We want to build a compact tracked crane with a vacuum lifter for setting glass. The buyers are hire firms that send one machine to a different building every week, so it has to suit many sites and be looked after with ordinary tools. Plan on 25 a year. It arrives by truck, gets lifted off by a crane, then goes through a 1.2 m wide, 2.3 m high opening into a site hoist with a 4.5 m floor. Keep it under 2.5 t. It must climb a 20% ramp without a pane. When it is set up to lift, its supports may take up to 5 m across.

It should handle a 600 kg pane with the glass 2 m from the slewing centre, all the way round. Lighter panes need to go out to 4.8 m, and the centre of a pane up to 5.5 m above the floor. The smallest pane is 1.8 by 1.2 m, the thinnest glass 6 mm. Crews pick panes up flat or upright and set them upright. They need to yaw a pane 35 degrees either way and turn it in its own plane as often as they like without unwinding anything. Allow for the pane's centre of mass being 150 mm off the lifter's centre.

A lot of this is indoors, so no exhaust. Use a 24 V system with 4 kW for the working movements, good for a shift with two and a half hours of actual motion. The operator must be free to stand where he can see the edge of the glass. A power cut or a single leak must not drop the pane: EN 13155 applies, and I want its holding factor of 2 to remain even with one leak.

**Design reasoning**

**What the brief turns into**

- Pane weight is 600 x 9.81 = 5.9 kN. I carry 2.1 t for the machine in the load cases, so machine and pane weigh 26.5 kN.
- The worst foot is taken as half of that, 13.2 kN.
- With the glass upright and 2 m out, the pane gives 5.9 x 2.16 = 12.7 kNm about the boom pivot, which lies 160 mm behind the slew axis. Boom, wrist and lifter add an estimated 6 kNm.

**Design decisions**

1. **Telescopic boom, three stages of 1,000 mm.** A one-piece boom for 4.8 m would make the machine about 6.2 m long. A single telescopic stage still comes to about 4.6 m, over the hoist's 4.5 m. Two stages would fit; three give a shorter machine, 3.93 m, and more reach.
   - The sections are S355 boxes from 120 x 180 down to 60 x 120 mm. At least 410 mm stays inside the next mouth.
   - The limiter stops at 23 kNm. With only the last stage out and the pane upright, at most 23 x 2.05/3.62 = 13 kNm reaches the last section's mouth. Over 66 cm³ that is 197 MPa before dynamic factors and 304 with 1.34 x 1.15, against a yield point of 355, hence its 8 mm wall; the others have 6 mm.
   - Each stage has its own cylinder, so there are no chains to adjust.

2. **One lift cylinder, 100 mm bore.** At 170 bar it pushes 133 kN.
   - Its lever is 349 mm with the boom level, giving 46 kNm. At 80 degrees the lever falls to 110 mm and gives 14.7 kNm. There, fully out, the upright pane needs 5.9 x 1.53 = 9.0 kNm, and the boom and wrist about 4. It is closer fully out with the pane at 2 m, near 72 degrees: 133 x 0.144 = 19.2 kNm against an estimated 18.7. That is no sure pass, so boom and wrist have to be weighed before release, and the load chart cut there if they are heavier.
   - If the boom is blocked while lowering at 210 bar, the piston pulls the rod with 124 kN. The rod's M36 stud has a 33 mm neck, which sees 145 MPa from this pull alone.
   - The 40 mm pins are in double shear: 133,000/(2 x 1,257) = 53 MPa.

3. **Four legs that swing, fold and extend.** Fixed legs wide enough to lift from would not pass the opening.
   - Front legs swing out 45 degrees. Rear legs need 65: at 45 their centreline would pass 23 mm from the housing's corner, and the leg is 50 mm to each side of it.
   - The feet stand 1.71 m ahead of the slew axis but only 1.15 m behind it. The limiter therefore drops to 15 kNm over the housing.
   - A foot load of 13.2 kN puts 95 kN on the folding cylinder, which is 247 bar in a 70 mm bore. Its holding valve is rated at 350 bar.
   - The same load bends the leg post with 13.2 x 1.98 = 26 kNm. A 100 mm post sees 267 MPa, so it is 42CrMo4, with no step or weld where the deck holds it.
   - The inner leg tube sees about 200 MPa at its peg hole, so its wall is 8 mm.

4. **Column on a long spindle.** Two taper roller bearings about 313 mm apart turn 23 kNm into a couple of 73 kN. A 9-inch enclosed slewing drive is rated for 33 kNm of tilting moment, but 23 x 1.34 x 1.15 = 35 kNm with crane factors. A larger one would work; the spindle uses depth that the frame already has. A 60:1 worm gear gives 3 kNm. A 3 degree lean would need 23 x sin 3° = 1.2 kNm.

5. **Wrist: tilt, then swivel, then rotate.**

| Axis | Needed for the pane | Available |
|---|---|---|
| Tilt, 135° | 5.9 x 0.73 = 4.3 kNm, plus about 0.9 for the wrist | 6 kNm |
| Swivel, ±40° | 5.9 x 0.344 = 2.0 kNm | 31.7 kN x 95 mm = 3.0 kNm |
| Rotate, endless | 5.9 x 0.15 = 0.88 kNm | 1.2 kNm |

   A cylinder for the tilt would keep only cos 67.5° = 38% of its lever at the ends, so tilt gets a worm slewing drive. Over ±40 degrees a cylinder keeps at least 75%, so swivel gets one.

6. **Eight pads on four circuits.** At -0.7 bar and a friction of 0.5, a 300 mm pad holds about 2.3 kN on upright glass. Eight hold 3.1 times the pane.
   - With two circuits, one leak would leave four pads and a factor of 1.6. With four circuits, six pads remain and hold 2.4 times.
   - Each circuit's two pads lie opposite each other, so the rest stay centred.
   - The frame's beams are closed tubes that serve as reserve tanks, about 0.7 litre per circuit.
   - Rubber ribs back the glass, with gaps of 24 mm: 0.07 x 24²/8 over 6²/6 gives 0.8 MPa in 6 mm glass.
   - Endless turning rules out a cable, so the frame carries its own battery, pumps and radio receiver. A stop leaves the vacuum on.

7. **Battery hydraulics.** Electric actuators would need a motor and brake on every axis. One pump giving 12 l/min at 170 bar takes 3.4 kW of hydraulic power. Four 6.4 V, 420 Ah lithium iron phosphate batteries sit at the rear. Ballast in their cases brings each to 52 kg, the weight of a lead one, so that they help to balance the boom.

8. **Tracks.** Each drive gives 700 Nm on a pitch radius of 137.5 mm, so the two pull 10.2 kN. The ramp takes 20.6 x (0.196 + 0.1 rolling) = 6.1 kN.

**Hoses, cables and interlocks**

- The boom's hoses run in a sleeved bundle with a free loop at the slew, one at each stage and one at the tilt. The slew is therefore limited to ±180 degrees. A bus cable climbs through the 40 mm spindle bore.
- Every cylinder and the slew, tilt and rotate motors have load-holding valves, and the tracks have spring brakes. The wrist's valve block opens its lines to the tank at rest, so that the valves beyond it close.
- Two pressure sensors on the lift cylinder feed the limiter.
- Unless every leg is locked, extended and loaded, the boom may only be stowed.
- The operator works the crane by radio.

**How the pieces are made**

At 25 a year, nothing justifies a casting pattern.

- **Frame, brackets, column, wrist:** laser-cut S355 plate and sawn box section, welded. Bearing seats are finished in line after welding, with the lid dowelled on.
- **Boom collars:** the opening leaves 1.5 mm on two sides, which passes the tube's tolerance.
- **Pins, worm, cylinder heads and bases:** turned. The joint pins and the worm are 42CrMo4; all joint pins but the feet's run in bronze bushes.
- **Boom wear pads:** acetal, faced to the measured gap less 0.3 mm.
- **Housing:** laser-cut and folded sheet.
- **Suction pads:** turned aluminium with moulded EPDM.
- **Electronics covers:** printed PA12, so no tool is needed.
- **Bought:** tracks and their drives, worm wheel, wrist drives, valves, pumps, batteries, bearings, radio.

**Order of assembly**

1. Weld the chassis; fit grommets and deck sensors.
2. Lay the worm wheel in its case, slide in the worm, fit motor and lid, then lower the column through its upper bearing and fit the lower one from below.
3. Fit idlers, rollers, drives and tracks.
4. Install batteries, pump, tank and valves.
5. Pin on the lift cylinder and the nested boom.
6. Drop the legs over their posts.
7. Bolt on the wrist, then the vacuum frame and its pads.
8. Connect, fill, proof load and close the covers.

For service, the doors come off once their two screws are out and their loose hinge pins are drawn, the housing's upper rear quarters unscrew, and a side hatch reaches each track's tension screw.

**Check against the brief**

Two changes named below, the limiter's rule over the housing and the pads' extra grip, are not yet in the model that follows, and both hold up its release. The stand and the spreader plates aren't in it yet either.

- **600 kg at 2 m, all round:** missed. The estimated 18.7 kNm is inside 23 to the front and sides, but over the 15 allowed above the housing. About 420 kg remains there. The limiter must reckon tipping about the rear feet, 1.31 m beyond the pivot: the full pane's weight then allows 5.9 x 1.31 = 7.7 kNm more, 22.7 in all. Foot loads have to be worked out again.
- **4.8 m reach:** met in geometry, 5.46 m. The wrist and lifter alone use about 11 kNm at 4.8 m and the boom about 4, so only light panes go that far: 8/4.96 = 1.6 kN, about 160 kg. None go that far over the housing, so the limiter's new rule has to be worked out for this reach too; load chart to be tested.
- **5.5 m height:** met, 6.47 m.
- **Flat and upright panes:** missed for a 600 kg pane flat on the floor. The pads reach the floor 3.3 m from the boom pivot, where the pane gives 19.5 kNm and the wrist and lifter about 8 more, over the limit of 23; it has to lie on a stand about 0.6 m high, which is to come with the machine. There the pads reach it 1.8 m from the pivot, where the pane gives 5.9 x 1.8 = 10.6 kNm and boom, wrist and lifter about 7. Otherwise met, but the pads face straight down only while the boom is at least 2 degrees below level.
- **Yaw and turning:** met, ±40 degrees and endless.
- **150 mm off centre:** met on all three wrist axes.
- **Smallest pane:** met; the lifter measures 1.56 x 1.00 m.
- **6 mm glass:** to be tested; the 0.8 MPa covers only the span between ribs.
- **Holding factor:** 2.4 after one leak by calculation for a centred pane, but missed 150 mm off centre: the outermost pad then carries 0.98 kN of weight and 0.43 kN from the twist, and holds only 2.3/1.41 = 1.6 times that. The pads need a quarter more grip; their size and spacing have to be worked out. To be tested with the pane 150 mm off centre and on wet glass.
- **Power cut or burst hose:** to be tested. The holding valves and brakes need no power, and the lifter has its own battery. How long the reserve tanks hold a pane once its pumps stop has to be worked out from the pads' leakage. With holding valves only in the wrist's valve block, a burst hose beyond it would leave the pane to the worm gears, so the tilt and rotate motors have holding valves of their own.
- **No exhaust, operator free to move:** met, by batteries and radio.
- **Ordinary tools:** met for routine care, with hex keys, spanners and a grease gun; the lift cylinder's piston also takes a 50 mm socket.
- **Lifting off the truck:** two eyes in front and a bar at the rear take the slings; to be proof loaded.
- **Opening and hoist:** met, 1.02 m wide, 2.04 m high, 3.93 m long.
- **Mass:** estimated at 1.9 t, and about 2.1 t when the pieces are added up; to be weighed.
- **Support width:** met, 4.26 m.
- **Ramp:** met for pull; balance to be tested.
- **24 V, 4 kW:** met; the four batteries in series give 25.6 V, and the motor pump is rated 4 kW.
- **2.5 h of motion:** not shown, as the mean of 110 A is an estimate. At full load the motor pump draws about 200 A, which would last only 1.5 h. The mean has to be measured over a shift's work; above 123 A the batteries must grow. The controls take up to 3.5 x 8 = 28 Ah in an eight-hour shift, which leaves (420 x 0.8 - 28)/110 = 2.8 h. Lead batteries of this size hold 420 Ah only for a 20-hour discharge; at 110 A about 300 remain, and (300 x 0.8 - 28)/110 = 1.9 h would be too short.

**Trade-offs**

- It cannot drive with a full pane: 600 kg on the folded boom would tip it over the front idlers. The pump therefore stays off for tracks and legs unless the lifter reports empty pads.
- The feet press with 0.49 MPa, so soft floors need spreader plates, four of which are to come with the machine.
- The lifter's 2.5 Ah pack lasts only 50 minutes if both pumps never stop. Whether it lasts a shift stays open until their running time is known; if not, it needs a larger pack.

design.py (build123d, millimetres) builds the pieces and their assembly, and ends with product, the parts list, where each made piece names the folder of its shop programs. Its other words: bodies: what moves as one, the first standing still; joins: how the copies of a body hold; joints: a tree, each at 0 in the pose drawn; stops: copies that meet at the end of a range; loops: pins that close a linkage; couples: gears, screws, belts and cables; followers: pushed along until they touch; springs: their two ends; cables: drawn only; order: each copy with the way it comes from, and how far; show: about six seconds of the product at work; yearly: how many are made in a year; spec: the ratings, loads, sizes and flows of such a product; drives: what moves each axis; tools: tool points with their payload; harnesses: wires and cables with their ends, holds and runs, cut to length. Part 1 of 6:

FILE: design.py
"""Tracked glazing crane with four outriggers, a telescopic boom and a vacuum manipulator."""

from collections import namedtuple
from math import acos, asin, atan2, copysign, cos, degrees, dist, hypot, pi, radians, sin, tan

from build123d import *


# ---------------------------------------------------------------- sizes
# Undercarriage, for rubber tracks 180 x 72 x 38
TRACK_Y, TRACK_W, TRACK_PITCH, TRACK_RUN = 420, 180, 72, 13
SPROCKET_X, AXLE_Z, SPROCKET_TEETH, SPROCKET_T = -565, 165, 12, 20
WHEELBASE = TRACK_RUN * TRACK_PITCH
IDLER_X = SPROCKET_X + WHEELBASE
BELT_R, BELT_T = 127, 23
ROLLER_XS, ROLLER_R = (-272, 70), 65
ROLLER_Z = AXLE_Z - BELT_R + ROLLER_R
BEAM_T, BEAM_HALF, BEAM_LOW, BEAM_TOP, BEAM_REAR, BEAM_NOSE = 10, 58, 85, 250, -418, 420
BEAM_INNER_T = 20  # the track drive hangs on this plate: 130 MPa at full recoil
HATCH_AT, HATCH_SCREWS = (21, 185), [(-54, 0), (54, 0)]
HUB_PCD = 160
FORK_HALF, FORK_H, FORK_X, SPRING_X, SPRING_Z, RECOIL = 47.5, 60, 190, -200, 180, 20
SPRING_CAP_T, SPRING_SPIGOT, JACK_SEAT, JACK_NUT_X, JACK_NUT_T, STEM_D, STEM_WALL = 20, 65, 4, 55, 25, 40, 6
AXLE_WASHER_T, WHEEL_SEAL_BORE, WHEEL_SEAL_W = 3, 32, 7
IDLER_HALF, ROLLER_HALF = FORK_HALF - AXLE_WASHER_T, BEAM_HALF - AXLE_WASHER_T  # half widths over the bearings
Coil = namedtuple("Coil", "outer wire coils fitted free")
TRACK_SPRING = Coil(110, 20, 4.5, 185, 208)  # 11.4 kN fitted, against 10 kN on the idler in reverse; preset, 610 MPa at full recoil

# Frame
DECK_Z, DECK_T, DECK_HALF, DECK_REAR, DECK_FRONT = 410, 20, 330, -470, 490
DECK_UNDER = DECK_Z - DECK_T
RAIL_Y, RAIL_T, RAIL_LOW = 160, 10, 230
CROSS_W, CROSS_H, CROSS_WALL = 140, 100, 8
HITCH_X, HITCH_ZS, HITCH_D, HITCH_PULL = 565, (255, 365), 20, 170
PLUNGER_D, PLUNGER_Z = 6, -146
SLING_EYE_AT, SLING_EYE_T = (518, 362), 15  # for the two front slings
Way = namedtuple("Way", "d at")  # a hole with a grommet, for hoses and cables
RAIL_WAY = Way(60, (SPROCKET_X, 310))
DECK_WAYS, SWITCH_WAYS = [Way(36, (s * 395, 0)) for s in (1, -1)], [Way(36, (s * 425, 350)) for s in (1, -1)]
BOX_X, BOX_SCREWS, SWITCH_SCREWS = 447, [(-68, 0), (68, 0)], [(-17, 0), (17, 0)]
DOWEL_D, DOWEL_L, DOWEL_IN = 16, 35, 18

# Outriggers: u runs outward from the post
POST_X, POST_Y, POST_D, POST_FOOT_D, POST_TAPER_ZS, POST_BUSH_WALL, THRUST_T = 312, 240, 90, 100, (460, 510), 3, 10
BLOCK_ZS, BLOCK_T, BLOCK_HEEL, BRACKET_HALF, CHEEK_T = (DECK_Z + THRUST_T + POST_BUSH_WALL, 630), 25, 75, 60, 10
POST_TOP, POST_CAP_T = BLOCK_ZS[1] + BLOCK_T + 3.5, 15
SADDLE_T, SADDLE_TOP, SADDLE_SLOT, SADDLE_FLOOR, SADDLE_LEAN = 60, 28, 41, -38, 5
LOCK_AT, LOCK_D, LOCK_RESTS, HANDLE_D, SWING_STOP_D = (53, 525), 14, {"front": 9, "rear": -47}, 10, 20
CRANK_R, CRANK_PIN_D, BOLT_V, BOLT_D, BOLT_NOSE_D, BOLT_STEM_D, BOLT_LIFT = 12, 8, 104, 25, 20, 16, 20
BOLT_SPRING, BOLT_SPRING_Z = Coil(22, 1.8, 6, 40, 58), 450
FRONT_SWING, REAR_SWING, LEG_FOLD, LEG_SLIDE = 45, 65, 100, 450
LEG_WALL, LEG_INNER, STRUT_WALL, PEG_PULL = 4, (70, 90, 8), 5, 90
LEG_INNER_L, LEG_STOP_Z, LEG_STOP_T, LEG_SLOT_W, LEG_SWITCH_Z = 1000, 965, 12, 14, 935
LEG_PIVOT, LEG_LEAN, LEG_D, LEG_W = (119, 468), 2, 80, 100
LEG_RAM_FOOT, LEG_RAM_EYE, LEG_LUG_T = (-58, 772), (-85, 1079), 15
LEG_MOUTH, LEG_TOP, LEG_PEG_Z = 1315, 1462, 1280
STRUT, STRUT_Z, FOOT_PIN, FOOT_DROP, FOOT_D, FOOT_T = 70, 1423, (311, 1431), 51, 185, 8

# Slew gear
MODULE, WHEEL_TEETH, WHEEL_W, WORM_D, WORM_Z, BACKLASH = 5, 60, 50, 60, 320, 0.8
LEAD_ANGLE = degrees(asin(MODULE / WORM_D))
WORM_LEAD = pi * MODULE / cos(radians(LEAD_ANGLE))
WHEEL_D = WHEEL_TEETH * WORM_LEAD / pi
WORM_X = (WHEEL_D + WORM_D) / 2
WORM_HALF, WORM_SEAT, WORM_END, WORM_ROOT_GAP, CARTRIDGE_D = 45, 77, 126, 3.6, 85
SHIM_T, NECK_SEAL_W, SEAT_SPARE = 1, 15, 2
CASE_XS, CASE_FLOOR_Z, CUP_Z, LID_PCD, CUP_PCD = (-178, 240), 260, 196, 360, 166
Bearing = namedtuple("Bearing", "bore outside width")
WHEEL_BEARING, WORM_BEARING = Bearing(25, 52, 15), Bearing(35, 72, 18.25)
UPPER_BEARING, LOWER_BEARING = Bearing(130, 200, 45), Bearing(100, 150, 32)
UPPER_Z, LOWER_Z = 535, CASE_FLOOR_Z - LOWER_BEARING.width
Key = namedtuple("Key", "width height length floor roof")  # DIN 6885; floor and roof from the axis
WORM_KEY, WHEEL_KEY, WHEEL_BORE, WORM_STUB = Key(8, 7, 25, 8.5, 15.8), Key(28, 16, WHEEL_W, 45, 61.4), 110, 25
WHEEL_KEY_ANGLES = (0, 180)
COUPLING_D, COUPLING_L, COUPLING_Z = 42, 66, WORM_SEAT + 19.5
DOG_Z, DOG_D, DOG_L, DOG_SCREW_L = WORM_END - 9, 5.5, 4, 12  # ISO 4028 M8: its dog stands in a hole in the worm and holds the coupling endways
MOTOR_EARS, MOTOR_PILOT, MOTOR_FLANGE_T = [(-53.2, 0), (53.2, 0)], 82.55, 16  # SAE J744 A two-bolt flange

# Column
NECK_D, NECK_TOP, SPINDLE_D, SPINDLE_TOP, SPINDLE_FLAT, SPINDLE_FLAT_Z = 230, 597, 150, 700, 58, 603
SPINDLE_BORE = 40  # cable way
RING_R, RING_Z, RING_TUBE, RING_WALL = 235, 648, 35, 3
RING_FOOT_R, COLUMN_BOX_AT = 300, (-118, 1325)
COLUMN_FOOT, COLUMN_HALF, COLUMN_T = SPINDLE_TOP + 20, 45, 10
COLUMN_BACK, COLUMN_FRONT = ((-105, COLUMN_FOOT), (-222, 1640)), ((40, COLUMN_FOOT), (-102, 1640))
BOOM_PIVOT, LIFT_FOOT, TYPE_PLATE_AT = (-160, 1713), (140, 648), (-48, 838)

# Boom: u runs along it from the pivot, w square to it
BOOM_DROOP, LUFF_UP = 17, 80
BOOM_W, BOOM_TAIL, BOOM_WALL, LIFT_EYE = 170, 20, 6, (350, 10)
SECTIONS = [(120, 180), (100, 160), (80, 140), (60, 120)]
WALLS = [BOOM_WALL] * 3 + [8]  # at the limiter's moment 200 MPa at a mouth and under a shoe, 310 with the crane factors 1.34 x 1.15
COLLAR_T, COLLAR_RIM, BOOM_CHEEK_T, CHEEK_SCREWS = 25, 22, 15, [(165, 15), (345, 75), (830, 100)]
COLLAR_GAP = 1.5  # a collar is tacked against two sides of its tube; this gap on the others passes the largest EN 10219 tube
MOUTHS = [1445 + 60 * k for k in range(4)]
TAILS = [BOOM_TAIL + 15 * k for k in range(4)]
BOOM_TIP, STAGE = 1730, 1000  # stroke of one stage
REACH_RAMS = [(0, 185), (128, 55), (128, -55)]  # from the boom's axis
RAM_FLANGE_T, RAM_FLANGE_R, RAM_EAR_R, RAM_FLANGE_SCREWS = 12, 50, 15, [(-54, 0), (54, 0)]
ROD_SLEEVE_D, ROD_FLOAT, ROD_WASHER_D, ROD_WASHER_T = 24, 4, 48, 5
WEAR_T, WEAR_W, WEAR_SCREW, WEAR_LIP, TAIL_PAD_US = 3.7, 38, 17, 8, (35, 100)  # pads and shoes are faced to the measured gap less 0.3
SHOE_L, SHOE_INSET = sum(TAIL_PAD_US), 2.5  # a shoe ends this far inside its tube's flanks
TIP_HALF, TIP_HIGH = 74, 66
TIP_SCREWS = [(y, w) for y in (-50, 50) for w in (-38, 0, 38)]
COUPLER_U, COUPLERS = 1195, [(y, w + 50 * k) for y, w in ((-95, 55), (-140, 10)) for k in range(3)]
MAST_Y, MAST_LEAN, MAST_H, MAST_D = -42, 14, 215, 16

# Wrist
TILT_AT, TILT_RANGE, SWIVEL = (1925, 20), (-15, 120), 40
WRIST_BACK, WRIST_DROP, WRIST_T, TIP_FLANGE_T, NOSE_T = 92, 335, 20, 15, 25
ARM_Y, NOSE_FLANGE_T = -40, 40  # the arm's inner face
BARREL_D, BARREL_HALF, BARREL_UP, YOKE_DROP, YOKE_POST_X = 120, 113, 40, 103, 164
TUBE_WALL = 6
SWIVEL_EYE, SWIVEL_FOOT = (-126, -10), (-122, 445)  # y, z from the swivel axis
# The wrist's two bought drives have their catalogue sizes: 7 inch to rotate, and 9 inch, behind the arm, to tilt
DRIVE_H, DRIVE_R, DRIVE_WORM_Z, DRIVE_FACE, DRIVE_SLANT, DRIVE_RATIO = 80, 125, 40, 115, 30, 73
DRIVE_BASE_PCD, DRIVE_RING_PCD = 210, 160  # six screws and three dowels on each
TILT_H, TILT_D, TILT_BORE, TILT_RING_D, TILT_CENTRES, TILT_WORM_D, TILT_FACE, TILT_RATIO = 108, 315, 145, 204, 168, 100, 135, 61
TILT_BASE_PCD, TILT_RING_PCD = 270, 175  # M16 screws and two dowels on each
WRIST_VALVE_AT, WRIST_VALVE_SCREWS = (5, -10), [(-28, 0), (28, 0)]
TILT_SENSOR_AT, TILT_SENSOR_SCREWS = (0, 92), [(-28, 0), (28, 0)]

# Clips for hoses and cables, DIN 3016
Clip = namedtuple("Clip", "d out width")  # out: from the screw to the middle of the loop
CLIPS, CLIP_T, CLIP_TAB_T = {"Bundle": Clip(42, 36, 20), "Pair": Clip(28, 29, 20), "Cable": Clip(5.6, 14, 15)}, 3, 2
COLUMN_CLIP_AT, ARM_CLIP_AT = (-188, 1545), (-138, -232)
BUNDLE_WAY, WALL_LUG_L, WALL_LUG_T, WALL_CLIP_AT = Way(100, (385, 0)), 50, 10, (35, -CLIPS["Bundle"].out)

# Vacuum frame: z from the top of the disc
DISC_D, DISC_T, FRAME_TOP, FRAME_H = 450, 12, -42, 40
TANK_Y, TANK_W, TANK_WALL, BAR_W, BAR_WALL, BAR_HALF = 120, 60, 4, 70, 3, 410
BRIDGE_X, INNER_BAR_X, OUTER_BAR_X, PAD_Y, PARK_Y = 168, 478, 632, 350, 200
PAD_D, PAD_PLATE_D, PAD_HUB_Z, PAD_PORT, PAD_DROP = 300, 270, 42, 90, 70
PAD_LAND_Z, PAD_SKIN_Z, PAD_RIBS, PAD_RIB_W, PAD_CHANNELS = 6, 8, range(30, 211, 60), 6, 6  # the pane spans 24 between ribs: 2 MPa in 4 mm glass
PAD_STEM, PAD_TRAVEL, PAD_BUSH_D = 90, 10, 22
PAD_SPRING = Coil(30, 3, 3, PAD_DROP - FRAME_H, 36)
TANK_PORTS, GAUGE_X, FEED_X, TANK_CAP_T = (-400, 350), 300, -18, 3
RESERVE_W, RESERVE_HALF = TANK_W / 2, INNER_BAR_X - BAR_W / 2 - TANK_CAP_T  # two tubes side by side make a beam
POD_L, POD_W, POD_H, POD_SCREWS = 370, 90, 68, [(-174, 0), (174, 0)]
SHELF_T, LIMITER_D, LIMITER_L = 6, 8.5, 10
MONITOR_L, MONITOR_W, MONITOR_HALF, MONITOR_RADIO_AT, PACK_AT = 270, 176, 112, (35, 40), (-68, -40)
MONITOR_SCREWS = [*[(x, y) for x in (-110, 30, 110) for y in (-98, 98)], (-145, 0), (145, 0)]
ENTRY_W, ENTRY_H, ENTRY_Z, ENTRY_D, HEAD_BEACON_AT, HEAD_AERIAL_AT = 30, 54, 42, 10, (50, -48), (108, -12)
BOARD_L, BOARD_W, BOARD_T, BOARD_X = 120, 72, 1.6, -100
BOARD_HOLES = [(x, y) for x in (-55, 55) for y in (-31, 31)]
# Each pin-out has a socket of its own kind: J1 is a Mini-Fit Jr, J8 a Nano-Fit, and the others are Micro-Fit 3.0 with unlike numbers of ways
BOARD_SOCKETS = {"J1": (-46.5, 29, "SUPPLY", ["+24V_BAT", "GND", "DISARM", "GND"]), "J2": (-34, 27, "STOP", ["RADIO_A", "STOP_A", "RADIO_B", "+24V_LINE"]),
                 "J3": (-22, 27, "CONTACTORS", ["+24V_SAFE", "COIL", "MIRROR_1", "GND", "+24V_LINE", "LINE", "MIRROR_2", "GND", *[None] * 4]),
                 "J4": (2, 27, "VALVES", ["+24V_SAFE", "GND", "CAN_H", "CAN_L", "DUMP", "+24V_SAFE"]),
                 "J5": (17, 27, "PUMP A", ["+24V_A", "PUMP_A", "RADIO_A", "VAC_A", "GND", "VENT_2", "VENT_4", None]),
                 "J6": (35, 27, "PUMP B", ["+24V_B", "PUMP_B", "RADIO_B", "VAC_B", "GND", "VENT_1", "VENT_3", None]),
                 "J7": (41, -13, "RADIO", ["+24V", "GND", "CAN_H", "CAN_L", "+24V_A", "RADIO_A", "+24V_B", "RADIO_B", None, None]),
                 "J8": (52, 12, "ALARM", ["+24V", "GND", "QUIET", "DISARM"])}
TIE_H, BUS_D, SENSOR_CABLE_D = 18, 5.8, 4
UNIT_EARS, RECEIVER_X, PUMP_XS = [(0, -35), (0, 35)], 5, (-100, 100)

# Power housing
HOUSE_FRONT, HOUSE_REAR, HOUSE_HALF, HOUSE_TOP = -478, -1295, 438, 1215
CREASE_X, CREASE, CORNER_R, SEAM_Z, SEAM_REAR_Z = -990, 17, 60, 992, 1028
FLOOR_T, REAR_T, REAR_HALF, REAR_TOP = 8, 6, 290, 1159
SIDE_LEGS = [HOUSE_FRONT - CREASE_X, (CREASE_X - HOUSE_REAR) / cos(radians(CREASE)), 90]
SIDE_BENDS = [(-CREASE, 6), (CREASE - 90, CORNER_R)]
FRONT_LEGS, FRONT_BENDS, FRONT_T = [459, 164, 79, 203], [(42, 6), (-42, 6), (45, 6)], 3
CONSOLE_X, CONSOLE_LEGS, CONSOLE_BENDS, CONSOLE_T = -733.5, [241.5, 317.8], [(-10, 10)], 6
COVER_SCREWS, COVER_REAR_SCREWS, VENT_AT = [(-520, 530), (-520, 823)], [(272, 480), (272, 940)], (-850, 867)
DOOR_X, DOOR_GAP, HINGE_D, HINGE_L, HINGE_ZS, COVER_FOOT_AT = -972, 3, 13, 32, (365, 905), (-995, 405)
STOP_AT, REAR_POD_AT, SLING_AT, HANDRAIL_S = (-200, 1120), (40, 1000), (-835, 1255), 300
SHOULDER_T, QUARTER_T, QUARTER_SCREWS = 4, 3, [(25, 1165), (135, 1160), (180, 1152), (250, 1045)]  # along the side from the crease, and up
CLEAT_T = 10
REAR_FOOT, LASHING_Z, LASHING_W = 340, 310, 50
SLING_D, SLING_WALL, SLING_SEAT, BEACON_AT = 50, 10, 65, (200, 1110)
TRAVEL_VALVE_AT, TRAVEL_VALVE_SCREWS = (-548, 210), [(0, -68), (0, 68)]
BANK_Y, BANK_SCREWS = -120, [(s, y) for s in (85, 170) for y in (-180, 180)]
FLOOR_WAY, WALL_WAY, SLOPE_WAY = Way(100, (-560, 60)), Way(130, (200, 0)), Way(100, (120, 200))
CONSOLE_WAYS = [Way(60, (50, y)) for y in (0, 120, 240)]
JOYSTICKS, LEG_VALVE_AT, AERIAL_AT, AERIAL_STUD = [(230, 290), (165, 335)], (62, 240), (18, 415), 14
JOYSTICK_SCREWS, LEG_VALVE_SCREWS, DESK_FLANGE_T = [(0, -30), (0, 30)], [(0, -95), (0, 95)], 10
BATTERY, BATTERY_X, TIE_Y, TRAY = (180, 295, 400), -1075, 328, (186, 306)  # BCI group L16; the tray takes cases to 184 x 304
OIL_AT, OIL_L, OIL_W, OIL_H, DRAIN_X = (-755, 372), 400, 116, 400, -160
OIL_SCREWS = [(x, -OIL_W / 2 - 16) for x in (-90, 170)]
PUMP_AT, PUMP_FOOT_T, PUMP_SCREWS = (-740, -40), 12, [(x, y) for x in (-100, 100) for y in (-80, 80)]
CONTACTORS_AT, FUSE_AT, SWITCHGEAR_SCREWS = [(-690, -262), (-690, -352)], (-820, -310), [(0, -42), (0, 42)]
CONTACTOR_H, FUSE_H, MOTOR_TOP, LINK_T = 100, 45, 202, 4
CHARGER_AT, CHARGER_SCREWS = (-545, -230), [(0, -135), (0, 135)]
RADIO_AT, RADIO_TILT = (-1408, -200, 478), 25
RADIO_BAR, HOOK_Z, HOOK_OUT = (88, 105), 985, 22
Hoop = namedtuple("Hoop", "half high r d wall")
HANDRAIL, HOOK = Hoop(220, 165, 50, 18, 2), Hoop(32, HOOK_OUT + REAR_T, 12, 8, 0)

# Cylinders: three families
Family = namedtuple("Family", "bore rod tube cap thread reach eye_r eye_t pin bush")
SMALL, MEDIUM = Family(60, 35, 70, 78, 65, 35, 28, 25, 25, 30), Family(70, 45, 80, 88, 75, 45, 32, 40, 30, 36)
LARGE = Family(100, 50, 110, 118, 105, 50, 40, 50, 40, 46)
Groove = namedtuple("Groove", "z width depth")
ROD_SEAL, WIPER, ROD_GUIDE = Groove(-14, 6.3, 4), Groove(1, 5, 4), Groove(-35, 9.7, 1.5)  # ISO 5597, ISO 6195 A, guide tape
PISTON_GUIDES, GLAND_RING, ROD_RING = [Groove(z, 5.6, 1.5) for z in (4, 26.4)], Groove(-34, 4, 2.5), Groove(28, 4, 2.5)
SEAL_SQUEEZE = 0.125  # of the groove's depth; the seals are drawn at their free size
HEAD_RELIEF = 2  # the head is this much wider than the bore, so that the piston's seal passes the port untouched
BASE_L, PISTON_L, PISTON_WEB, HEAD_L, SPIGOT, BASE_PORT, HEAD_PORT = 30, 36, 25, 62, 4, 13, 13.5
PISTON_HUB_D, PISTON_HUB_L, PISTON_HUB_FLATS, PISTON_DOG_Z = 56, 18, 50, -10  # the lift piston's hexagon, for an ISO 2725 socket of 50
ROD_THREAD, ROD_NECK_D, ROD_NECK_L, ROD_NECK_R = 36, 33, 5, 1.5  # ISO 261 M36 x 2 on the lift rod, and its undercut
ROD_STUD_L = PISTON_WEB + PISTON_HUB_L
Well = namedtuple("Well", "d floor overrun")  # the room in a base for the piston's screw or hub; overrun: of the port's drill
SCREW_WELL, HUB_WELL = Well(28, 6, 4), Well(PISTON_HUB_D + 4, BASE_L - PISTON_HUB_L - 2, 0)
HEAD_SKIRT, HEAD_SOCKET, PILOT_CUT = 6, 6, 0.8  # the head fits over the tube's end, which is cut true to the bore; the weld lies outside
LEAD_D, LEAD_SLOPE = 2, 25  # lead-in wherever a seal is pushed on or in
LEAD_L = LEAD_D / 2 / tan(radians(LEAD_SLOPE))
PORT_FLAT, PORT_FLAT_L = 1.7, 30  # the face on which a fitting seals
G14, G18 = 13.16, 9.73  # ISO 228 pipe threads G1/4 and G1/8
PITCH = {3: 0.5, 4: 0.7, 5: 0.8, 6: 1, 8: 1.25, 10: 1.5, 12: 1.75, 16: 2, 20: 2.5, ROD_THREAD: 2, 65: 2, 75: 2, 105: 2, G14: 1.337, G18: 0.907}
SUNK = {10: (11, 22.4), 16: (17.5, 33.6)}  # ISO 10642: clearance hole and head
PRESS, PLAY, SEAT_FIT, PIN_SHIM_T = 0.08, 0.05, 0.03, 2
CLOSE_IN = 0.1  # what a bush's bore loses as it is pressed in
EDGE_BREAK = 0.3  # on cut edges that a hand meets: drawn where they are brushed; other plates are tumbled, or chamfered by the router

X, Y, Z = Vector(1, 0, 0), Vector(0, 1, 0), Vector(0, 0, 1)
CUT = Mode.SUBTRACT


def swung(point, angle, about=(0, 0)):
    """A point of a link, turned anticlockwise and set off from the link's pivot."""
    c, s = cos(radians(angle)), sin(radians(angle))
    return about[0] + point[0] * c - point[1] * s, about[1] + point[0] * s + point[1] * c


def circle_of(count, pcd, first=0, about=(0, 0)):
    return [swung((pcd / 2, 0), first + 360 * k / count, about) for k in range(count)]


def leg_ram_at(fold):
    return dist(LEG_RAM_FOOT, swung(LEG_RAM_EYE, LEG_LEAN - fold, LEG_PIVOT))


def lift_ram_at(luff):
    return dist(LIFT_FOOT, swung(LIFT_EYE, luff - BOOM_DROOP, BOOM_PIVOT))


def swivel_ram_at(swivel):
    return dist(SWIVEL_FOOT, swung(SWIVEL_EYE, swivel))


# Pin to pin lengths of the cylinders, closed and open
LEG_RAM = [leg_ram_at(0), leg_ram_at(LEG_FOLD)]
LIFT_RAM = [lift_ram_at(0), lift_ram_at(BOOM_DROOP + LUFF_UP)]
SWIVEL_RAM = [swivel_ram_at(-SWIVEL), swivel_ram_at(SWIVEL)]
REACH_BARREL = SMALL.reach + BASE_L + PISTON_L + STAGE + HEAD_L
REACH_PIN_U = MOUTHS[0] + RAM_FLANGE_T - REACH_BARREL
REACH_RAM = [MOUTHS[1] - COLLAR_T - ROD_WASHER_T - REACH_PIN_U + SMALL.reach + s for s in (0, STAGE)]

S355, S235, C45, CRMO = "structural steel S355", "mild steel S235", "steel C45", "alloy steel 42CrMo4"
BRONZE, ACETAL, ALU = "phosphor bronze", "acetal (POM)", "aluminium 6061-T6"
RED, BLACK, GREY, ZINC = "#c4202c paint", "#262424 paint", "#3b3837 paint", "zinc steel"


# ---------------------------------------------------------------- sketches and features
def wrap(*lobes):
    """A face drawn taut, anticlockwise, round points (x, y) and circles (x, y, r); a negative r is a hollow."""
    lobes = [(*lobe, 0)[:3] for lobe in lobes]
    pairs = list(zip(lobes, lobes[1:] + lobes[:1]))
    normals = [atan2(b[1] - a[1], b[0] - a[0]) - acos((a[2] - b[2]) / dist(a[:2], b[:2])) for a, b in pairs]

    def on(lobe, angle):
        return lobe[0] + lobe[2] * cos(angle), lobe[1] + lobe[2] * sin(angle)

    with BuildSketch() as sketch:
        with BuildLine():
            for (a, b), this, following in zip(pairs, normals, normals[1:] + normals[:1]):
                Line(on(a, this), on(b, this))
                if b[2]:
                    turn = (following - this) % copysign(2 * pi, b[2])
                    ThreePointArc(on(b, this), on(b, this + turn / 2), on(b, following))
        make_face()
    return sketch.sketch


def outline(*corners):
    """An anticlockwise polygon; a third number rounds that corner."""
    with BuildSketch() as sketch:
        Polygon(*[c[:2] for c in corners], align=None)
        for corner in corners:
            if len(corner) > 2:
                fillet(sketch.vertices().sort_by_distance(corner[:2])[0], corner[2])
    return sketch.sketch


def panel(x0, x1, y0, y1, r=0):
    return outline(*[(x, y, r) if r else (x, y) for x, y in ((x0, y0), (x1, y0), (x1, y1), (x0, y1))])


def disc(d):
    with BuildSketch() as sketch:
        Circle(d / 2)
    return sketch.sketch


def annulus(d, bore):
    with BuildSketch() as sketch:
        Circle(d / 2)
        Circle(bore / 2, mode=CUT)
    return sketch.sketch


def hexagon(across):
    with BuildSketch() as sketch:
        RegularPolygon(across / 2, 6, major_radius=False)
    return sketch.sketch


def hollow(w, h, wall, z=0):
    """An EN 10219 box section."""
    with BuildSketch(Plane.XY.offset(z)) as sketch:
        RectangleRounded(w, h, 2 * wall)
        RectangleRounded(w - 2 * wall, h - 2 * wall, wall, mode=CUT)
    return sketch.sketch


def half_section(*corners):
    """Corners (diameter, z) of a turned piece; a third number chamfers that corner."""
    spots, points = [Vector(c[0] / 2, c[1]) for c in corners], []
    for k, (corner, spot) in enumerate(zip(corners, spots)):
        beside = spots[k - 1], spots[(k + 1) % len(spots)]
        points += [spot + (p - spot).normalized() * corner[2] for p in beside] if len(corner) > 2 else [spot]
    with BuildSketch(Plane.XZ) as sketch:
        with BuildLine():
            Polyline(*points, close=True)
        make_face()
    return sketch.sketch


def grooved(land, d, way, *grooves):
    """Corners of square grooves in a land, in rising z; their depths count from diameter d, outward for way 1."""
    return [corner for g in grooves for floor in [d + 2 * way * g.depth]
            for corner in ((land, g.z), (floor, g.z), (floor, g.z + g.width), (land, g.z + g.width))]


def at(origin, z=Z, x=None):
    """A place whose z axis points along z."""
    return Plane(origin, x_dir=x or (Y if abs(Vector(z).X) > 0.9 else X), z_dir=z).location


def side(y, x=0, z=0):
    """The place of a plate that stands fore and aft, with its +y face at y."""
    return at((x, y, z), -Y)


def across(x, y=0, z=0):
    """The place of a plate that stands across, with its rear face at x."""
    return at((x, y, z), X)


def block(x0, x1, y0, y1, z0, z1, r=0, mode=Mode.ADD):
    extrude(Pos(0, 0, z0) * panel(x0, x1, y0, y1, r), z1 - z0, dir=Z, mode=mode)


def boss(d, start, way, length, mode=Mode.ADD):
    extrude(Plane(start, z_dir=way) * disc(d), length, mode=mode)


def stub(d, mouth, length):
    """A round socket or port that ends at its mouth."""
    extrude(mouth * disc(d), -length)


def holes(d, *places):
    with Locations(*places):
        Hole(d / 2)


def countersunk(d, z, *points):
    """Seats for ISO 10642 screws."""
    with Locations(*[(x, y, z) for x, y in points]):
        CounterSinkHole(SUNK[d][0] / 2, SUNK[d][1] / 2, counter_sink_angle=90)


def tap_drill(d):
    return round(d - PITCH[d] + 0.01, 1)


def tapped(d, depth, *places, drilled=None):
    """Blind tapped holes, down the z axis of each place."""
    core, deep = tap_drill(d), drilled or depth + 3 * PITCH[d]
    with BuildPart() as tool:
        revolve(half_section((0, 0), (d, 0), (d, -depth), (core, -depth), (core, -deep), (0, -deep - 0.3 * core)))
    with Locations(*places):
        add(tool.part, mode=CUT)


def dog_hole(seat):
    """For the point of an ISO 4028 M8 screw."""
    add(seat * revolve(half_section((0, 1), (6, 1), (6, -DOG_L), (0, -DOG_L - 1.8)), mode=Mode.PRIVATE), mode=CUT)


def key_place(k, z, angle=0):
    return Rot(0, 0, angle) * at((k.floor, 0, z), X, Z)


def keyseat(k, z, angle=0):
    """An end-milled seat in a shaft, for a square-ended DIN 6885 form B key."""
    half = k.length / 2
    extrude(key_place(k, z, angle) * wrap((-half, 0, k.width / 2), (half, 0, k.width / 2)), 2 * k.height, mode=CUT)


def keyway(k, z0, z1, angle=0):
    """A DIN 6885 groove in a hub."""
    extrude(Rot(0, 0, angle) * Pos(0, 0, z0) * panel(0, k.roof, -k.width / 2, k.width / 2), z1 - z0, dir=Z, mode=CUT)


def k_factor(r, t):
    return 0.38 if r <= t else 0.43 if r <= 3 * t else 0.5


def allowance(angle, r, t):
    return radians(abs(angle)) * (r + k_factor(r, t) * t)


def developed(legs, bends, t):
    """For a sheet whose underside has these legs: where each leg starts in the flat, and each bend as (x, angle, r)."""
    starts, lines = [0], []
    for leg, (angle, r) in zip(legs, bends):
        back, zone = (r + t * (angle > 0)) * tan(radians(abs(angle) / 2)), allowance(angle, r, t)
        lines.append((starts[-1] + leg - back + zone / 2, angle, r))
        starts.append(starts[-1] + leg - 2 * back + zone)
    return starts, lines


def on_leg(legs, bends, count):
    """The place at which a leg of a folded sheet starts."""
    place = Location()
    for leg, (angle, _) in zip(legs[:count], bends):
        place = place * Pos(leg, 0, 0) * Rot(0, -angle, 0)
    return place


def brush(shapes):
    """Breaks the cut edges of these faces or wires."""
    chamfer([edge for shape in shapes for edge in shape.edges()], EDGE_BREAK)


Blank = namedtuple("Blank", "face t lines")


def folded(blank, brushed=False):
    """A flat blank, bent along lines of constant x; a brushed one has the edges of its outline broken first."""
    with BuildPart() as sheet:
        extrude(blank.face, blank.t, dir=Z)
        if brushed:
            brush([face.outer_wire() for face in sheet.faces().filter_by(Plane.XY)])
        for x, angle, r in reversed(blank.lines):
            zone = allowance(angle, r, blank.t)
            axis = Axis((x - zone / 2, 0, blank.t + r if angle > 0 else -r), -Y if angle > 0 else Y)
            flange = split(sheet.part, Plane.YZ.offset(x + zone / 2), Keep.TOP, mode=Mode.PRIVATE)
            split(sheet.part, Plane.YZ.offset(x - zone / 2), Keep.BOTTOM)
            revolve(sheet.faces().sort_by(Axis.X)[-1], axis, abs(angle))
            add(flange.translate((-zone, 0, 0)).rotate(axis, abs(angle)))
    return sheet.part


def pierced(face, *patterns):
    """A face with round holes: (diameter, points) for each pattern."""
    with BuildSketch() as sketch:
        add(face)
        for d, points in patterns:
            with Locations(*points):
                Circle(d / 2, mode=CUT)
    return sketch.sketch


# ---------------------------------------------------------------- parts list
PIECES = {}


def name_of(make):
    return make.__name__[5:].replace("_", " ").capitalize()


def made(material, finish, **more):
    def enter(make):
        PIECES[name_of(make)] = {"folder": make.__name__[5:], "material": material, "finish": finish, **more}
        return make
    return enter


def bought(what, finish=None, grams=None, material=None, **more):
    def enter(make):
        given = {"bought": what, "finish": finish, "grams": grams, "material": material, **more}
        PIECES[name_of(make)] = {key: value for key, value in given.items() if value}
        return make
    return enter


def thread(d, start, way, length, male=False):
    return {"male": male, "d": d, "pitch": PITCH[d], "from": list(start), "to": list(Vector(start) + way * length)}


def inserts(d, points, z, way, length):
    return [thread(d, (x, y, z), way, length) for x, y in points]


# ---------------------------------------------------------------- frame
POSTS = [(x, y) for x in (POST_X, -POST_X) for y in (-POST_Y, POST_Y)]
LID_DOWELS = circle_of(2, LID_PCD, 45)


def spread(x, y):
    """The angle through which the leg on this post swings out."""
    return copysign(FRONT_SWING if x > 0 else REAR_SWING, x * y)


def bolt_hole(x, y, swing):
    return swung((copysign(LOCK_AT[0], x), -copysign(BOLT_V, y)), swing, (x, y))


LOCK_SWITCHES = [at((*bolt_hole(x, y, spread(x, y)), DECK_UNDER), -Z, X * -copysign(1, y) if x > 0 else -Y) for x, y in POSTS]
DECK_BOXES = [at((s * BOX_X, 0, DECK_UNDER), -Z, Y) for s in (1, -1)]


@made(S355, RED)
def make_deck():
    with BuildPart() as p:
        extrude(panel(DECK_REAR, DECK_FRONT, -DECK_HALF, DECK_HALF, 25), DECK_T)
        holes(320, (0, 0))  # passes the worm wheel
        holes(POST_FOOT_D, *POSTS)
        holes(BOLT_NOSE_D, *[bolt_hole(*post, swing) for post in POSTS for swing in (0, spread(*post))])
        holes(16, *circle_of(12, LID_PCD))
        holes(DOWEL_D, *LID_DOWELS)
        for places, screws in ((LOCK_SWITCHES, SWITCH_SCREWS), (DECK_BOXES, BOX_SCREWS)):
            holes(4, *[Pos(0, 0, -DECK_UNDER) * place * Pos(s) for place in places for s in screws])
        for way in DECK_WAYS:
            holes(*way)
    return p.part


@made(S355, BLACK)
def make_frame_rail():
    top = DECK_Z - FLOOR_T
    with BuildPart() as p:
        extrude(outline((-1280, 370), (-940, RAIL_LOW, 60), (DECK_FRONT - 10, RAIL_LOW), (DECK_FRONT - 10, DECK_UNDER),
                        (DECK_REAR, DECK_UNDER), (DECK_REAR, top), (-1280, top)), RAIL_T)
        for x in (-POST_X, POST_X):
            block(x - CROSS_W / 2 - 0.5, x + CROSS_W / 2 + 0.5, 0, BEAM_TOP, 0, RAIL_T, mode=CUT)
        holes(CARTRIDGE_D, (WORM_X, WORM_Z))
        holes(12, *[(WORM_X + x, WORM_Z) for x, _ in MOTOR_EARS])
        holes(6, (0, WORM_Z))
        for way in (RAIL_WAY, *SWITCH_WAYS):
            holes(*way)
    return p.part


@made(S355, BLACK)
def make_cross_member():
    with BuildPart() as p:
        extrude(hollow(CROSS_W, CROSS_H, CROSS_WALL), TRACK_Y - BEAM_HALF - BEAM_INNER_T, both=True)
    return p.part


@made(S355, RED)
def make_deck_skirt():
    with BuildPart() as p:
        extrude(panel(DECK_REAR + 25, DECK_FRONT - 25, DECK_UNDER - 20, DECK_UNDER), 10)
    return p.part


@made(S355, RED)
def make_front_plate():
    with BuildPart() as p:
        extrude(outline((-200, RAIL_LOW, 20), (200, RAIL_LOW, 20), (295, DECK_UNDER), (-295, DECK_UNDER)), 10)
    return p.part


@made(S355, BLACK)
def make_hitch_lug():
    with BuildPart() as p:
        extrude(wrap((DECK_FRONT - HITCH_X, -110), (0, 0, 30), (DECK_FRONT - HITCH_X, 110)), 15)
        holes(HITCH_D + 0.3, (0, 0))
    return p.part


@made(S355, RED)
def make_sling_eye():  # for a 2 t shackle, in line with a frame rail
    root = DECK_FRONT - SLING_EYE_AT[0]
    with BuildPart() as p:
        extrude(wrap((root, -70), (0, 0, 26), (root, 27)), SLING_EYE_T)
        holes(20, (0, 0))
    return p.part


@made(S355, BLACK)
def make_case_wall():
    with BuildPart() as p:
        extrude(panel(-RAIL_Y, RAIL_Y, CASE_FLOOR_Z - 10, DECK_UNDER), 10)
    return p.part


@made(S355, BLACK)
def make_case_floor():
    with BuildPart() as p:
        extrude(panel(*CASE_XS, -RAIL_Y, RAIL_Y), 15)
        holes(182.3, (0, 0))
    return p.part


def bearing_cup(spare=0):
    seat, top = LOWER_BEARING.outside - SEAT_FIT - spare, CASE_FLOOR_Z - CUP_Z
    with BuildPart() as p:
        revolve(half_section((seat, 0), (182, 0, 1), (182, top + 20, 1), (138, top + 20), (138, top - spare / 2), (seat, top - spare / 2)))
    return p.part


@made(S355, BLACK)
def make_bearing_cup():
    with BuildPart() as p:
        add(bearing_cup())
        chamfer(p.edges().group_by(Axis.Z)[0].sort_by(SortBy.RADIUS)[0], 1)
        tapped(6, 14, *[at((x, y, 0), -Z) for x, y in circle_of(4, CUP_PCD, 45)])
    return p.part


@made(CRMO, RED)
def make_leg_post():  # welded at its foot only; it has neither step nor weld where the deck's bore holds it
    low, high, top = (z - BEAM_TOP for z in (*POST_TAPER_ZS, POST_TOP))
    foot, d = POST_FOOT_D - 2 * PLAY, POST_D - 2 * PLAY
    with BuildPart() as p:
        revolve(half_section((0, 0), (foot, 0, 1), (foot, low), (d, high), (d, top, 1), (0, top)))
        tapped(16, 30, (0, 0, top))
    return p.part


@made(S355, ZINC)
def make_thrust_ring():
    return washer(POST_FOOT_D + 0.5, POST_FOOT_D + 18, THRUST_T)


@made(S355, RED)
def make_swing_stop():
    with BuildPart() as p:
        extrude(disc(SWING_STOP_D), 40)
    return p.part


@made(S235, BLACK)
def make_tie_bridge():
    with BuildPart() as p:
        extrude(outline((-15, 0), (15, 0), (15, TIE_H, 4), (-15, TIE_H, 4)), 2.5, both=True)
        block(-9, 9, 5, TIE_H - 5, -3, 3, 2, CUT)
    return p.part


@made(S235, RED)
def make_guard_ring():
    with BuildPart() as p:
        revolve(side(0, RING_R) * annulus(RING_TUBE, RING_TUBE - 2 * RING_WALL), revolution_arc=180)
    return p.part


@made(S235, RED)
def make_ring_post():  # raked, clear of the lift cylinder's foot
    out = RING_FOOT_R - RING_R
    with BuildPart() as p:
        extrude(outline((out - 12, DECK_Z), (out + 12, DECK_Z), (out + 12, 500, 40), (12, RING_Z - 10), (-12, RING_Z - 10), (-12, RING_Z - 24), (out - 12, 495, 20)), 12)
        holes(RING_TUBE + 0.2, (0, RING_Z))
    return p.part


# ---------------------------------------------------------------- undercarriage
NOSE = [(IDLER_X - 6, BEAM_LOW), (BEAM_NOSE - 20, AXLE_Z, 20), (IDLER_X - 6, BEAM_TOP)]


@made(S355, GREY)
def make_beam_inner_plate():
    with BuildPart() as p:
        extrude(wrap((SPROCKET_X, AXLE_Z, 102), (BEAM_REAR, BEAM_LOW), *NOSE, (BEAM_REAR, BEAM_TOP)), BEAM_INNER_T)
        holes(130.4, (SPROCKET_X, AXLE_Z))
        holes(11, *circle_of(6, HUB_PCD, 0, (SPROCKET_X, AXLE_Z)), *[(x, ROLLER_Z) for x in ROLLER_XS])
    return p.part


def beam_outer_plate(outside):
    with BuildPart() as p:
        extrude(wrap((BEAM_REAR, BEAM_LOW), *NOSE, (BEAM_REAR, BEAM_TOP)), BEAM_T)
        extrude(Pos(HATCH_AT) * panel(-43, 43, -32, 32, 8), BEAM_T, mode=CUT)
        holes(6, *[swung(s, 0, HATCH_AT) for s in HATCH_SCREWS])
        countersunk(10, BEAM_T, *[(x, ROLLER_Z) for x in ROLLER_XS])
        if outside < 0:
            mirror(about=Plane.XY.offset(BEAM_T / 2), mode=Mode.REPLACE)
    return p.part


@made(S355, GREY)
def make_beam_plate_right():
    return beam_outer_plate(1)


@made(S355, GREY)
def make_beam_plate_left():
    return beam_outer_plate(-1)


@made(S355, GREY)
def make_beam_top():
    with BuildPart() as p:
        extrude(panel(BEAM_REAR, 235, -BEAM_HALF, BEAM_HALF), BEAM_T)
    return p.part


@made(S235, GREY)
def make_beam_hatch():
    with BuildPart() as p:
        extrude(panel(-64, 64, -42, 42, 8), 2)
        holes(6.6, *HATCH_SCREWS)
    return p.part


@made(S355, GREY)
def make_spring_seat():
    with BuildPart() as p:
        half = [(32, 120, 5), (32, 135, 5), (BEAM_HALF, 135), (BEAM_HALF, BEAM_TOP - BEAM_T)]
        extrude(outline(*half, *[(-y, *rest) for y, *rest in reversed(half)]), 15)
        holes(22, (0, SPRING_Z))
    return p.part


@made(S355, GREY)
def make_fork_guide():
    with BuildPart() as p:
        extrude(panel(145, 360, -55, 55, 8), BEAM_T)
        block(FORK_X - RECOIL, 370, -FORK_H / 2 - 0.3, FORK_H / 2 + 0.3, 0, BEAM_T, mode=CUT)
    return p.part


@made(S355, ZINC)
def make_fork_arm():
    with BuildPart() as p:
        extrude(wrap((FORK_X - IDLER_X, -FORK_H / 2), (0, 0, FORK_H / 2), (FORK_X - IDLER_X, FORK_H / 2)), BEAM_T)
        countersunk(10, BEAM_T, (0, 0))
    return p.part


@made(S355, ZINC)
def make_fork_yoke():
    with BuildPart() as p:
        extrude(panel(-FORK_HALF, FORK_HALF, -48, 38, 3), 25)
    return p.part


@made(S355, ZINC)
def make_fork_stem():
    with BuildPart() as p:
        extrude(annulus(STEM_D, STEM_D - 2 * STEM_WALL), FORK_X - JACK_NUT_X - JACK_NUT_T)
    return p.part


@made(S355, ZINC)
def make_jack_nut():
    return washer(20, STEM_D + 8, JACK_NUT_T)


def spring_cap():
    c, floor = TRACK_SPRING, SPRING_CAP_T - JACK_SEAT
    spigot = c.outer - 2 * c.wire - 3
    with BuildPart() as p:
        revolve(half_section((0, -SPRING_SPIGOT), (spigot, -SPRING_SPIGOT, 3), (spigot, 0), (c.outer, 0), (c.outer, SPRING_CAP_T, 1), (36, SPRING_CAP_T), (36, floor), (0, floor)))
    return p.part


@made(C45, ZINC)
def make_spring_cap():  # the tie bolt holds the spring's preload; the jack screw's head stands in the recess
    with BuildPart() as p:
        add(spring_cap())
        tapped(20, 50, at((0, 0, -SPRING_SPIGOT), -Z))
    return p.part


def coil_spring(c):
    with BuildPart() as p:
        extrude(annulus(c.outer, c.outer - 2 * c.wire), c.fitted)
    return p.part


@made("spring steel", BLACK)
def make_track_spring():
    return coil_spring(TRACK_SPRING)


@made("wear steel 450 HB", BLACK)
def make_sprocket():
    with BuildPart() as p:
        with BuildSketch():
            Circle(BELT_R)
            with PolarLocations(BELT_R, SPROCKET_TEETH, 180 / SPROCKET_TEETH):
                add(outline((-5, -19), (14, -8, 5), (14, 8, 5), (-5, 19)))
        extrude(amount=SPROCKET_T)
        holes(125.4, (0, 0))
        holes(11, *circle_of(8, HUB_PCD))
    return p.part


BEARING_DEPTH = WHEEL_BEARING.width + WHEEL_SEAL_W + 1


def bearing_seats(half):
    """The bore of a wheel that is packed with grease and runs on two ball bearings behind lip seals."""
    d, floor = WHEEL_BEARING.outside - 0.01, half - BEARING_DEPTH
    return (d, half, 0.5), (d, floor), (46, floor), (46, -floor), (d, -floor), (d, -half, 0.5)


@made(C45, BLACK)
def make_idler():
    flank = [(80, IDLER_HALF, 1), (80, 22), (200, 22, 2), (200, 13), (2 * BELT_R, 13, 3)]
    with BuildPart() as p:
        revolve(half_section(*[(d, -z, *c) for d, z, *c in flank], *flank[::-1], *bearing_seats(IDLER_HALF)))
    return p.part


@made(C45, ZINC)
def make_track_roller():
    flank = [(2 * ROLLER_R, ROLLER_HALF, 2), (2 * ROLLER_R, 38), (72, 38)]
    with BuildPart() as p:
        revolve(half_section(*[(d, -z, *c) for d, z, *c in flank], *flank[::-1], *bearing_seats(ROLLER_HALF)))
    return p.part


def axle(half, wheel_half):
    d, shoulder = WHEEL_BEARING.bore + 0.01, wheel_half - BEARING_DEPTH
    with BuildPart() as p:
        revolve(half_section((0, -half), (d, -half, 1), (d, -shoulder), (30, -shoulder), (30, shoulder), (d, shoulder), (d, half, 1), (0, half)))
        tapped(10, 23, at((0, 0, half)), at((0, 0, -half), -Z))
    return p.part


@made(C45, ZINC)
def make_idler_axle():
    return axle(FORK_HALF, IDLER_HALF)


@made(C45, ZINC)
def make_roller_axle():
    return axle(BEAM_HALF, ROLLER_HALF)


@made("stainless steel 303", "stainless steel")
def make_axle_washer():  # the lip seal runs on it
    return sleeve(WHEEL_SEAL_BORE, WHEEL_BEARING.bore + 0.1, BEARING_DEPTH - WHEEL_BEARING.width + AXLE_WASHER_T)


def track_links(shift):
    """The place of each link, x outward from the wheels' centre line."""
    bend = [Rot(0, 0, 90 + (k + shift) * 360 / SPROCKET_TEETH) for k in range(SPROCKET_TEETH // 2)]
    run = [Pos((k + shift) * TRACK_PITCH, 0) * Rot(0, 0, -90) for k in range(TRACK_RUN)]
    return [half * link for half in (Location(), Pos(WHEELBASE, 0) * Rot(0, 0, 180)) for link in bend + run]

@bought("rubber track 180 x 72 x 38, steel cord", "black rubber", 36000, "rubber NR")
def make_rubber_track():
    back = BELT_R + BELT_T
    tread = outline((back - 3, -17), (AXLE_Z, -7), (AXLE_Z, 7), (back - 3, 17))
    horn = outline((BELT_R - 22, -6), (BELT_R + 2, -14), (BELT_R + 2, 14), (BELT_R - 22, 6))
    pocket = panel(BELT_R - 4, BELT_R + 16, -19, 19)
    with BuildPart() as p:
        with BuildSketch():
            add(wrap((0, 0, back), (WHEELBASE, 0, back)))
            add([link * tread for link in track_links(0)])
            add(wrap((0, 0, BELT_R), (WHEELBASE, 0, BELT_R)), mode=CUT)
        extrude(amount=TRACK_W / 2, both=True)
        extrude([(link * Pos(0, 0, -13) * pocket).face() for link in track_links(0.5)], 26, mode=CUT)
        extrude([(link * Pos(0, 0, z) * horn).face() for link in track_links(0) for z in (-33, 15)], 18)
    return p.part


TRACK_DRIVE = "hydraulic track drive: two-speed motor that shifts by its own load pressure, planetary gearbox and spring brake, 900 Nm"


@bought(TRACK_DRIVE, BLACK, 14000, "cast iron", threads=inserts(10, circle_of(6, HUB_PCD), -BEAM_HALF, Z, 24))
def make_track_motor():
    with BuildPart() as p:
        revolve(half_section((0, -175), (110, -175, 6), (110, -110), (130, -110, 2), (130, -BEAM_HALF), (190, -BEAM_HALF, 1),
                             (190, -33, 2), (60.1, -33), (60.1, -100), (0, -100)))
        holes(10, *circle_of(6, HUB_PCD))
        for x in (-22, 22):
            boss(22, (x, 0, -175), -Z, 10)
    return p.part


@bought(TRACK_DRIVE, GREY, 9000, "cast iron", threads=inserts(10, circle_of(8, HUB_PCD), -SPROCKET_T / 2, -Z, 22))
def make_track_hub():
    with BuildPart() as p:
        revolve(half_section((0, -100), (60, -100), (60, -32), (190, -32, 1), (190, -SPROCKET_T / 2), (125, -SPROCKET_T / 2),
                             (125, 70, 5), (100, 70), (100, 74, 2), (0, 74)))
        holes(10, *circle_of(8, HUB_PCD))
    return p.part


# ---------------------------------------------------------------- pins and bushes
# The small and the post bushes are greased as they are fitted
def sleeve(d, bore, length, lead=0.5):
    with BuildPart() as p:
        revolve(half_section((bore, 0, lead), (d, 0, lead), (d, length, lead), (bore, length, lead)))
    return p.part


@made(BRONZE, "bronze")
def make_small_bush():
    return sleeve(SMALL.bush + PRESS, SMALL.pin + CLOSE_IN, SMALL.eye_t)


def greased_bush(f):
    """A groove inside takes the grease from the hole that lies under the nipple."""
    d, bore = f.bush + PRESS, f.pin + CLOSE_IN
    with BuildPart() as p:
        revolve(half_section((bore, 0, 0.5), (d, 0, 0.5), (d, f.eye_t, 0.5), (bore, f.eye_t, 0.5), *grooved(bore, f.pin, 1, Groove(f.eye_t / 2 - 3, 6, 1))[::-1]))
        boss(4, (0, 0, f.eye_t / 2), X, d, CUT)
    return p.part


@made(BRONZE, "bronze")
def make_medium_bush():
    return greased_bush(MEDIUM)


@made(BRONZE, "bronze")
def make_large_bush():
    return greased_bush(LARGE)


def post_bush(journal):
    d, bore, rim = journal + 2 * POST_BUSH_WALL + 0.1, journal + CLOSE_IN, journal + 18
    with BuildPart() as p:
        revolve(half_section((bore, -POST_BUSH_WALL, 0.5), (rim, -POST_BUSH_WALL), (rim, 0), (d, 0), (d, BLOCK_T, 0.5), (bore, BLOCK_T, 0.5)))
    return p.part


@made(BRONZE, "bronze")
def make_post_bush():
    return post_bush(POST_D)


@made(BRONZE, "bronze")
def make_heel_bush():
    return post_bush(POST_FOOT_D)


Ring = namedtuple("Ring", "groove width outside t")
CIRCLIPS = {SMALL.pin: Ring(23.9, 1.3, 31, 1.2), MEDIUM.pin: Ring(28.6, 1.6, 37, 1.5)}  # DIN 471


def clevis_pin(grip, size=SMALL.pin):
    """A headed pin for a retaining ring; shims under the ring take up what a welded fork lacks in width."""
    d, groove, ring = size - PLAY, -grip - PIN_SHIM_T - 0.2, CIRCLIPS[size]
    with BuildPart() as p:
        revolve(half_section((0, groove - 6), (d, groove - 6, 1), (d, groove - ring.width), (ring.groove, groove - ring.width), (ring.groove, groove), (d, groove),
                             (d, 0), (size + 8, 0), (size + 8, 5, 1), (0, 5)))
    return p.part


BRACKET_GRIP, LUG_GRIP, FOOT_GRIP, SWIVEL_GRIP = 2 * (BRACKET_HALF + CHEEK_T), 50, STRUT + 1 + 2 * FOOT_T, 2 * YOKE_POST_X + 50
LEG_LUG_GRIP = SADDLE_SLOT + 2 * LEG_LUG_T


@made(CRMO, ZINC)
def make_bracket_pin():
    return clevis_pin(BRACKET_GRIP)


@made(CRMO, ZINC)
def make_lug_pin():
    return clevis_pin(LUG_GRIP)


@made(CRMO, ZINC)
def make_saddle_pin():
    return clevis_pin(BRACKET_GRIP, MEDIUM.pin)


@made(CRMO, ZINC)
def make_leg_pin():
    return clevis_pin(LEG_LUG_GRIP, MEDIUM.pin)


@made(CRMO, ZINC)
def make_foot_pin():
    return clevis_pin(FOOT_GRIP)


@made(CRMO, ZINC)
def make_swivel_pin():
    d, half = SMALL.pin - PLAY, SWIVEL_GRIP / 2
    with BuildPart() as p:
        revolve(half_section((0, -half), (d, -half, 0.4), (d, half, 0.4), (0, half)))
        tapped(10, 24, at((0, 0, half)), at((0, 0, -half), -Z))
    return p.part


@made(S235, ZINC)
def make_pin_washer():
    with BuildPart() as p:
        extrude(annulus(38, 11), 5)
    return p.part


CAP_SCREWS, CAP_D, CAP_T, KEEPER_SCREW = [(0, -10), (0, 10)], 70, 8, (48, 0)
BOOM_GRIP, LIFT_GRIP = SECTIONS[0][0] + 2 * BOOM_CHEEK_T, LARGE.eye_t + 42


def capped_pin(grip):
    d, half = LARGE.pin - PLAY, grip / 2
    with BuildPart() as p:
        revolve(half_section((0, -half), (d, -half, 0.4), (d, half, 0.4), (0, half)))
        tapped(8, 16, *[at((x, y, s * half), Z * s) for x, y in CAP_SCREWS for s in (-1, 1)])
    return p.part


@made(CRMO, ZINC)
def make_boom_pin():
    return capped_pin(BOOM_GRIP)


@made(CRMO, ZINC)
def make_lift_pin():
    return capped_pin(LIFT_GRIP)


@made(S235, ZINC)
def make_pin_cap():
    with BuildPart() as p:
        extrude(disc(CAP_D), CAP_T)
        holes(9, *CAP_SCREWS)
    return p.part


@made(S235, ZINC)
def make_pin_keeper():  # on the far side; it makes the pin turn in its bush and not in the plates
    with BuildPart() as p:
        extrude(wrap((0, 0, CAP_D / 2), (*KEEPER_SCREW, 12)), CAP_T)
        holes(9, *CAP_SCREWS, KEEPER_SCREW)
    return p.part


@made(S355, ZINC)
def make_lock_pin():
    d = HITCH_D - PLAY
    with BuildPart() as p:
        revolve(half_section((0, -165), (d, -165, 3), (d, 0), (32, 0), (32, 22, 2), (0, 22)))
        holes(HANDLE_D + 0.2, across(0, 0, 11))
        holes(PLUNGER_D, across(0, 0, PLUNGER_Z))
    return p.part


@bought("press-in spring ball plunger 6 x 7", "stainless steel", 1, "stainless steel")
def make_ball_plunger():  # keeps the hitch's pin in; its ball stands 1 proud but is drawn pressed in
    with BuildPart() as p:
        revolve(half_section((0, -7.6), (PLUNGER_D + SEAT_FIT, -7.6, 0.4), (PLUNGER_D + SEAT_FIT, -0.6), (3.2, -0.6), (1, -0.1), (0, -0.1)))
    return p.part


@made(S355, ZINC)
def make_lock_handle():
    with BuildPart() as p:
        boss(HANDLE_D, (0, 0, -15), Z, 115)
    return p.part


# Swing lock: half a turn of the handle cranks a sprung bolt out of the deck, 117 from the post
LOCK_HALF, CRANK_T, HUB_PIN_Z, HANDLE_Z = BRACKET_GRIP / 2 + 1, 11, 7, 22
BOLT_TOP = LOCK_AT[1] + CRANK_R + CRANK_PIN_D / 2 - BOLT_LIFT


@made(C45, ZINC)
def make_lock_shaft():
    d, back, end = LOCK_D - 2 * PLAY, -LOCK_HALF - CRANK_T, LOCK_HALF + 2 * HUB_PIN_Z
    with BuildPart() as p:
        revolve(half_section((0, back), (39, back, 1), (39, -LOCK_HALF), (d, -LOCK_HALF), (d, end, 1), (0, end)))
        boss(CRANK_PIN_D, (0, CRANK_R, back), Z, CRANK_T, CUT)
        holes(4, across(0, 0, LOCK_HALF + HUB_PIN_Z))
    return p.part


@made(S355, ZINC)
def make_lock_hub():
    floor, top = 2 * HUB_PIN_Z + 1, HANDLE_Z + 8
    with BuildPart() as p:
        revolve(half_section((LOCK_D, 0), (30, 0, 0.5), (30, top, 2), (0, top), (0, floor), (LOCK_D, floor)))
        holes(4, across(0, 0, HUB_PIN_Z))
        holes(HANDLE_D + 0.2, across(0, 0, HANDLE_Z))
    return p.part


@made(CRMO, ZINC)
def make_lock_bolt():
    nose, d, stem, tip = BOLT_NOSE_D - 0.2, BOLT_D - 2 * PLAY, BOLT_STEM_D, DECK_UNDER + 5
    with BuildPart() as p:
        revolve(half_section((0, tip), (nose, tip, 1.5), (nose, DECK_Z), (d, DECK_Z), (d, BOLT_SPRING_Z), (stem, BOLT_SPRING_Z), (stem, BOLT_TOP, 0.4), (0, BOLT_TOP)))
        tapped(10, 24, (0, 0, BOLT_TOP))
    return p.part


def lock_lug(t, bore):
    root = BOLT_V - BRACKET_GRIP / 2
    with BuildPart() as p:
        extrude(wrap((0, 0, 25), (35, root), (-35, root)), t)
        holes(bore, (0, 0))
    return p.part


@made(S355, RED)
def make_lock_guide():
    return lock_lug(BLOCK_T, BOLT_D)


@made(S355, RED)
def make_lock_lug():
    return lock_lug(10, BOLT_STEM_D + 0.5)


@made("stainless steel 304", "stainless steel")
def make_bolt_spring():
    return coil_spring(BOLT_SPRING)
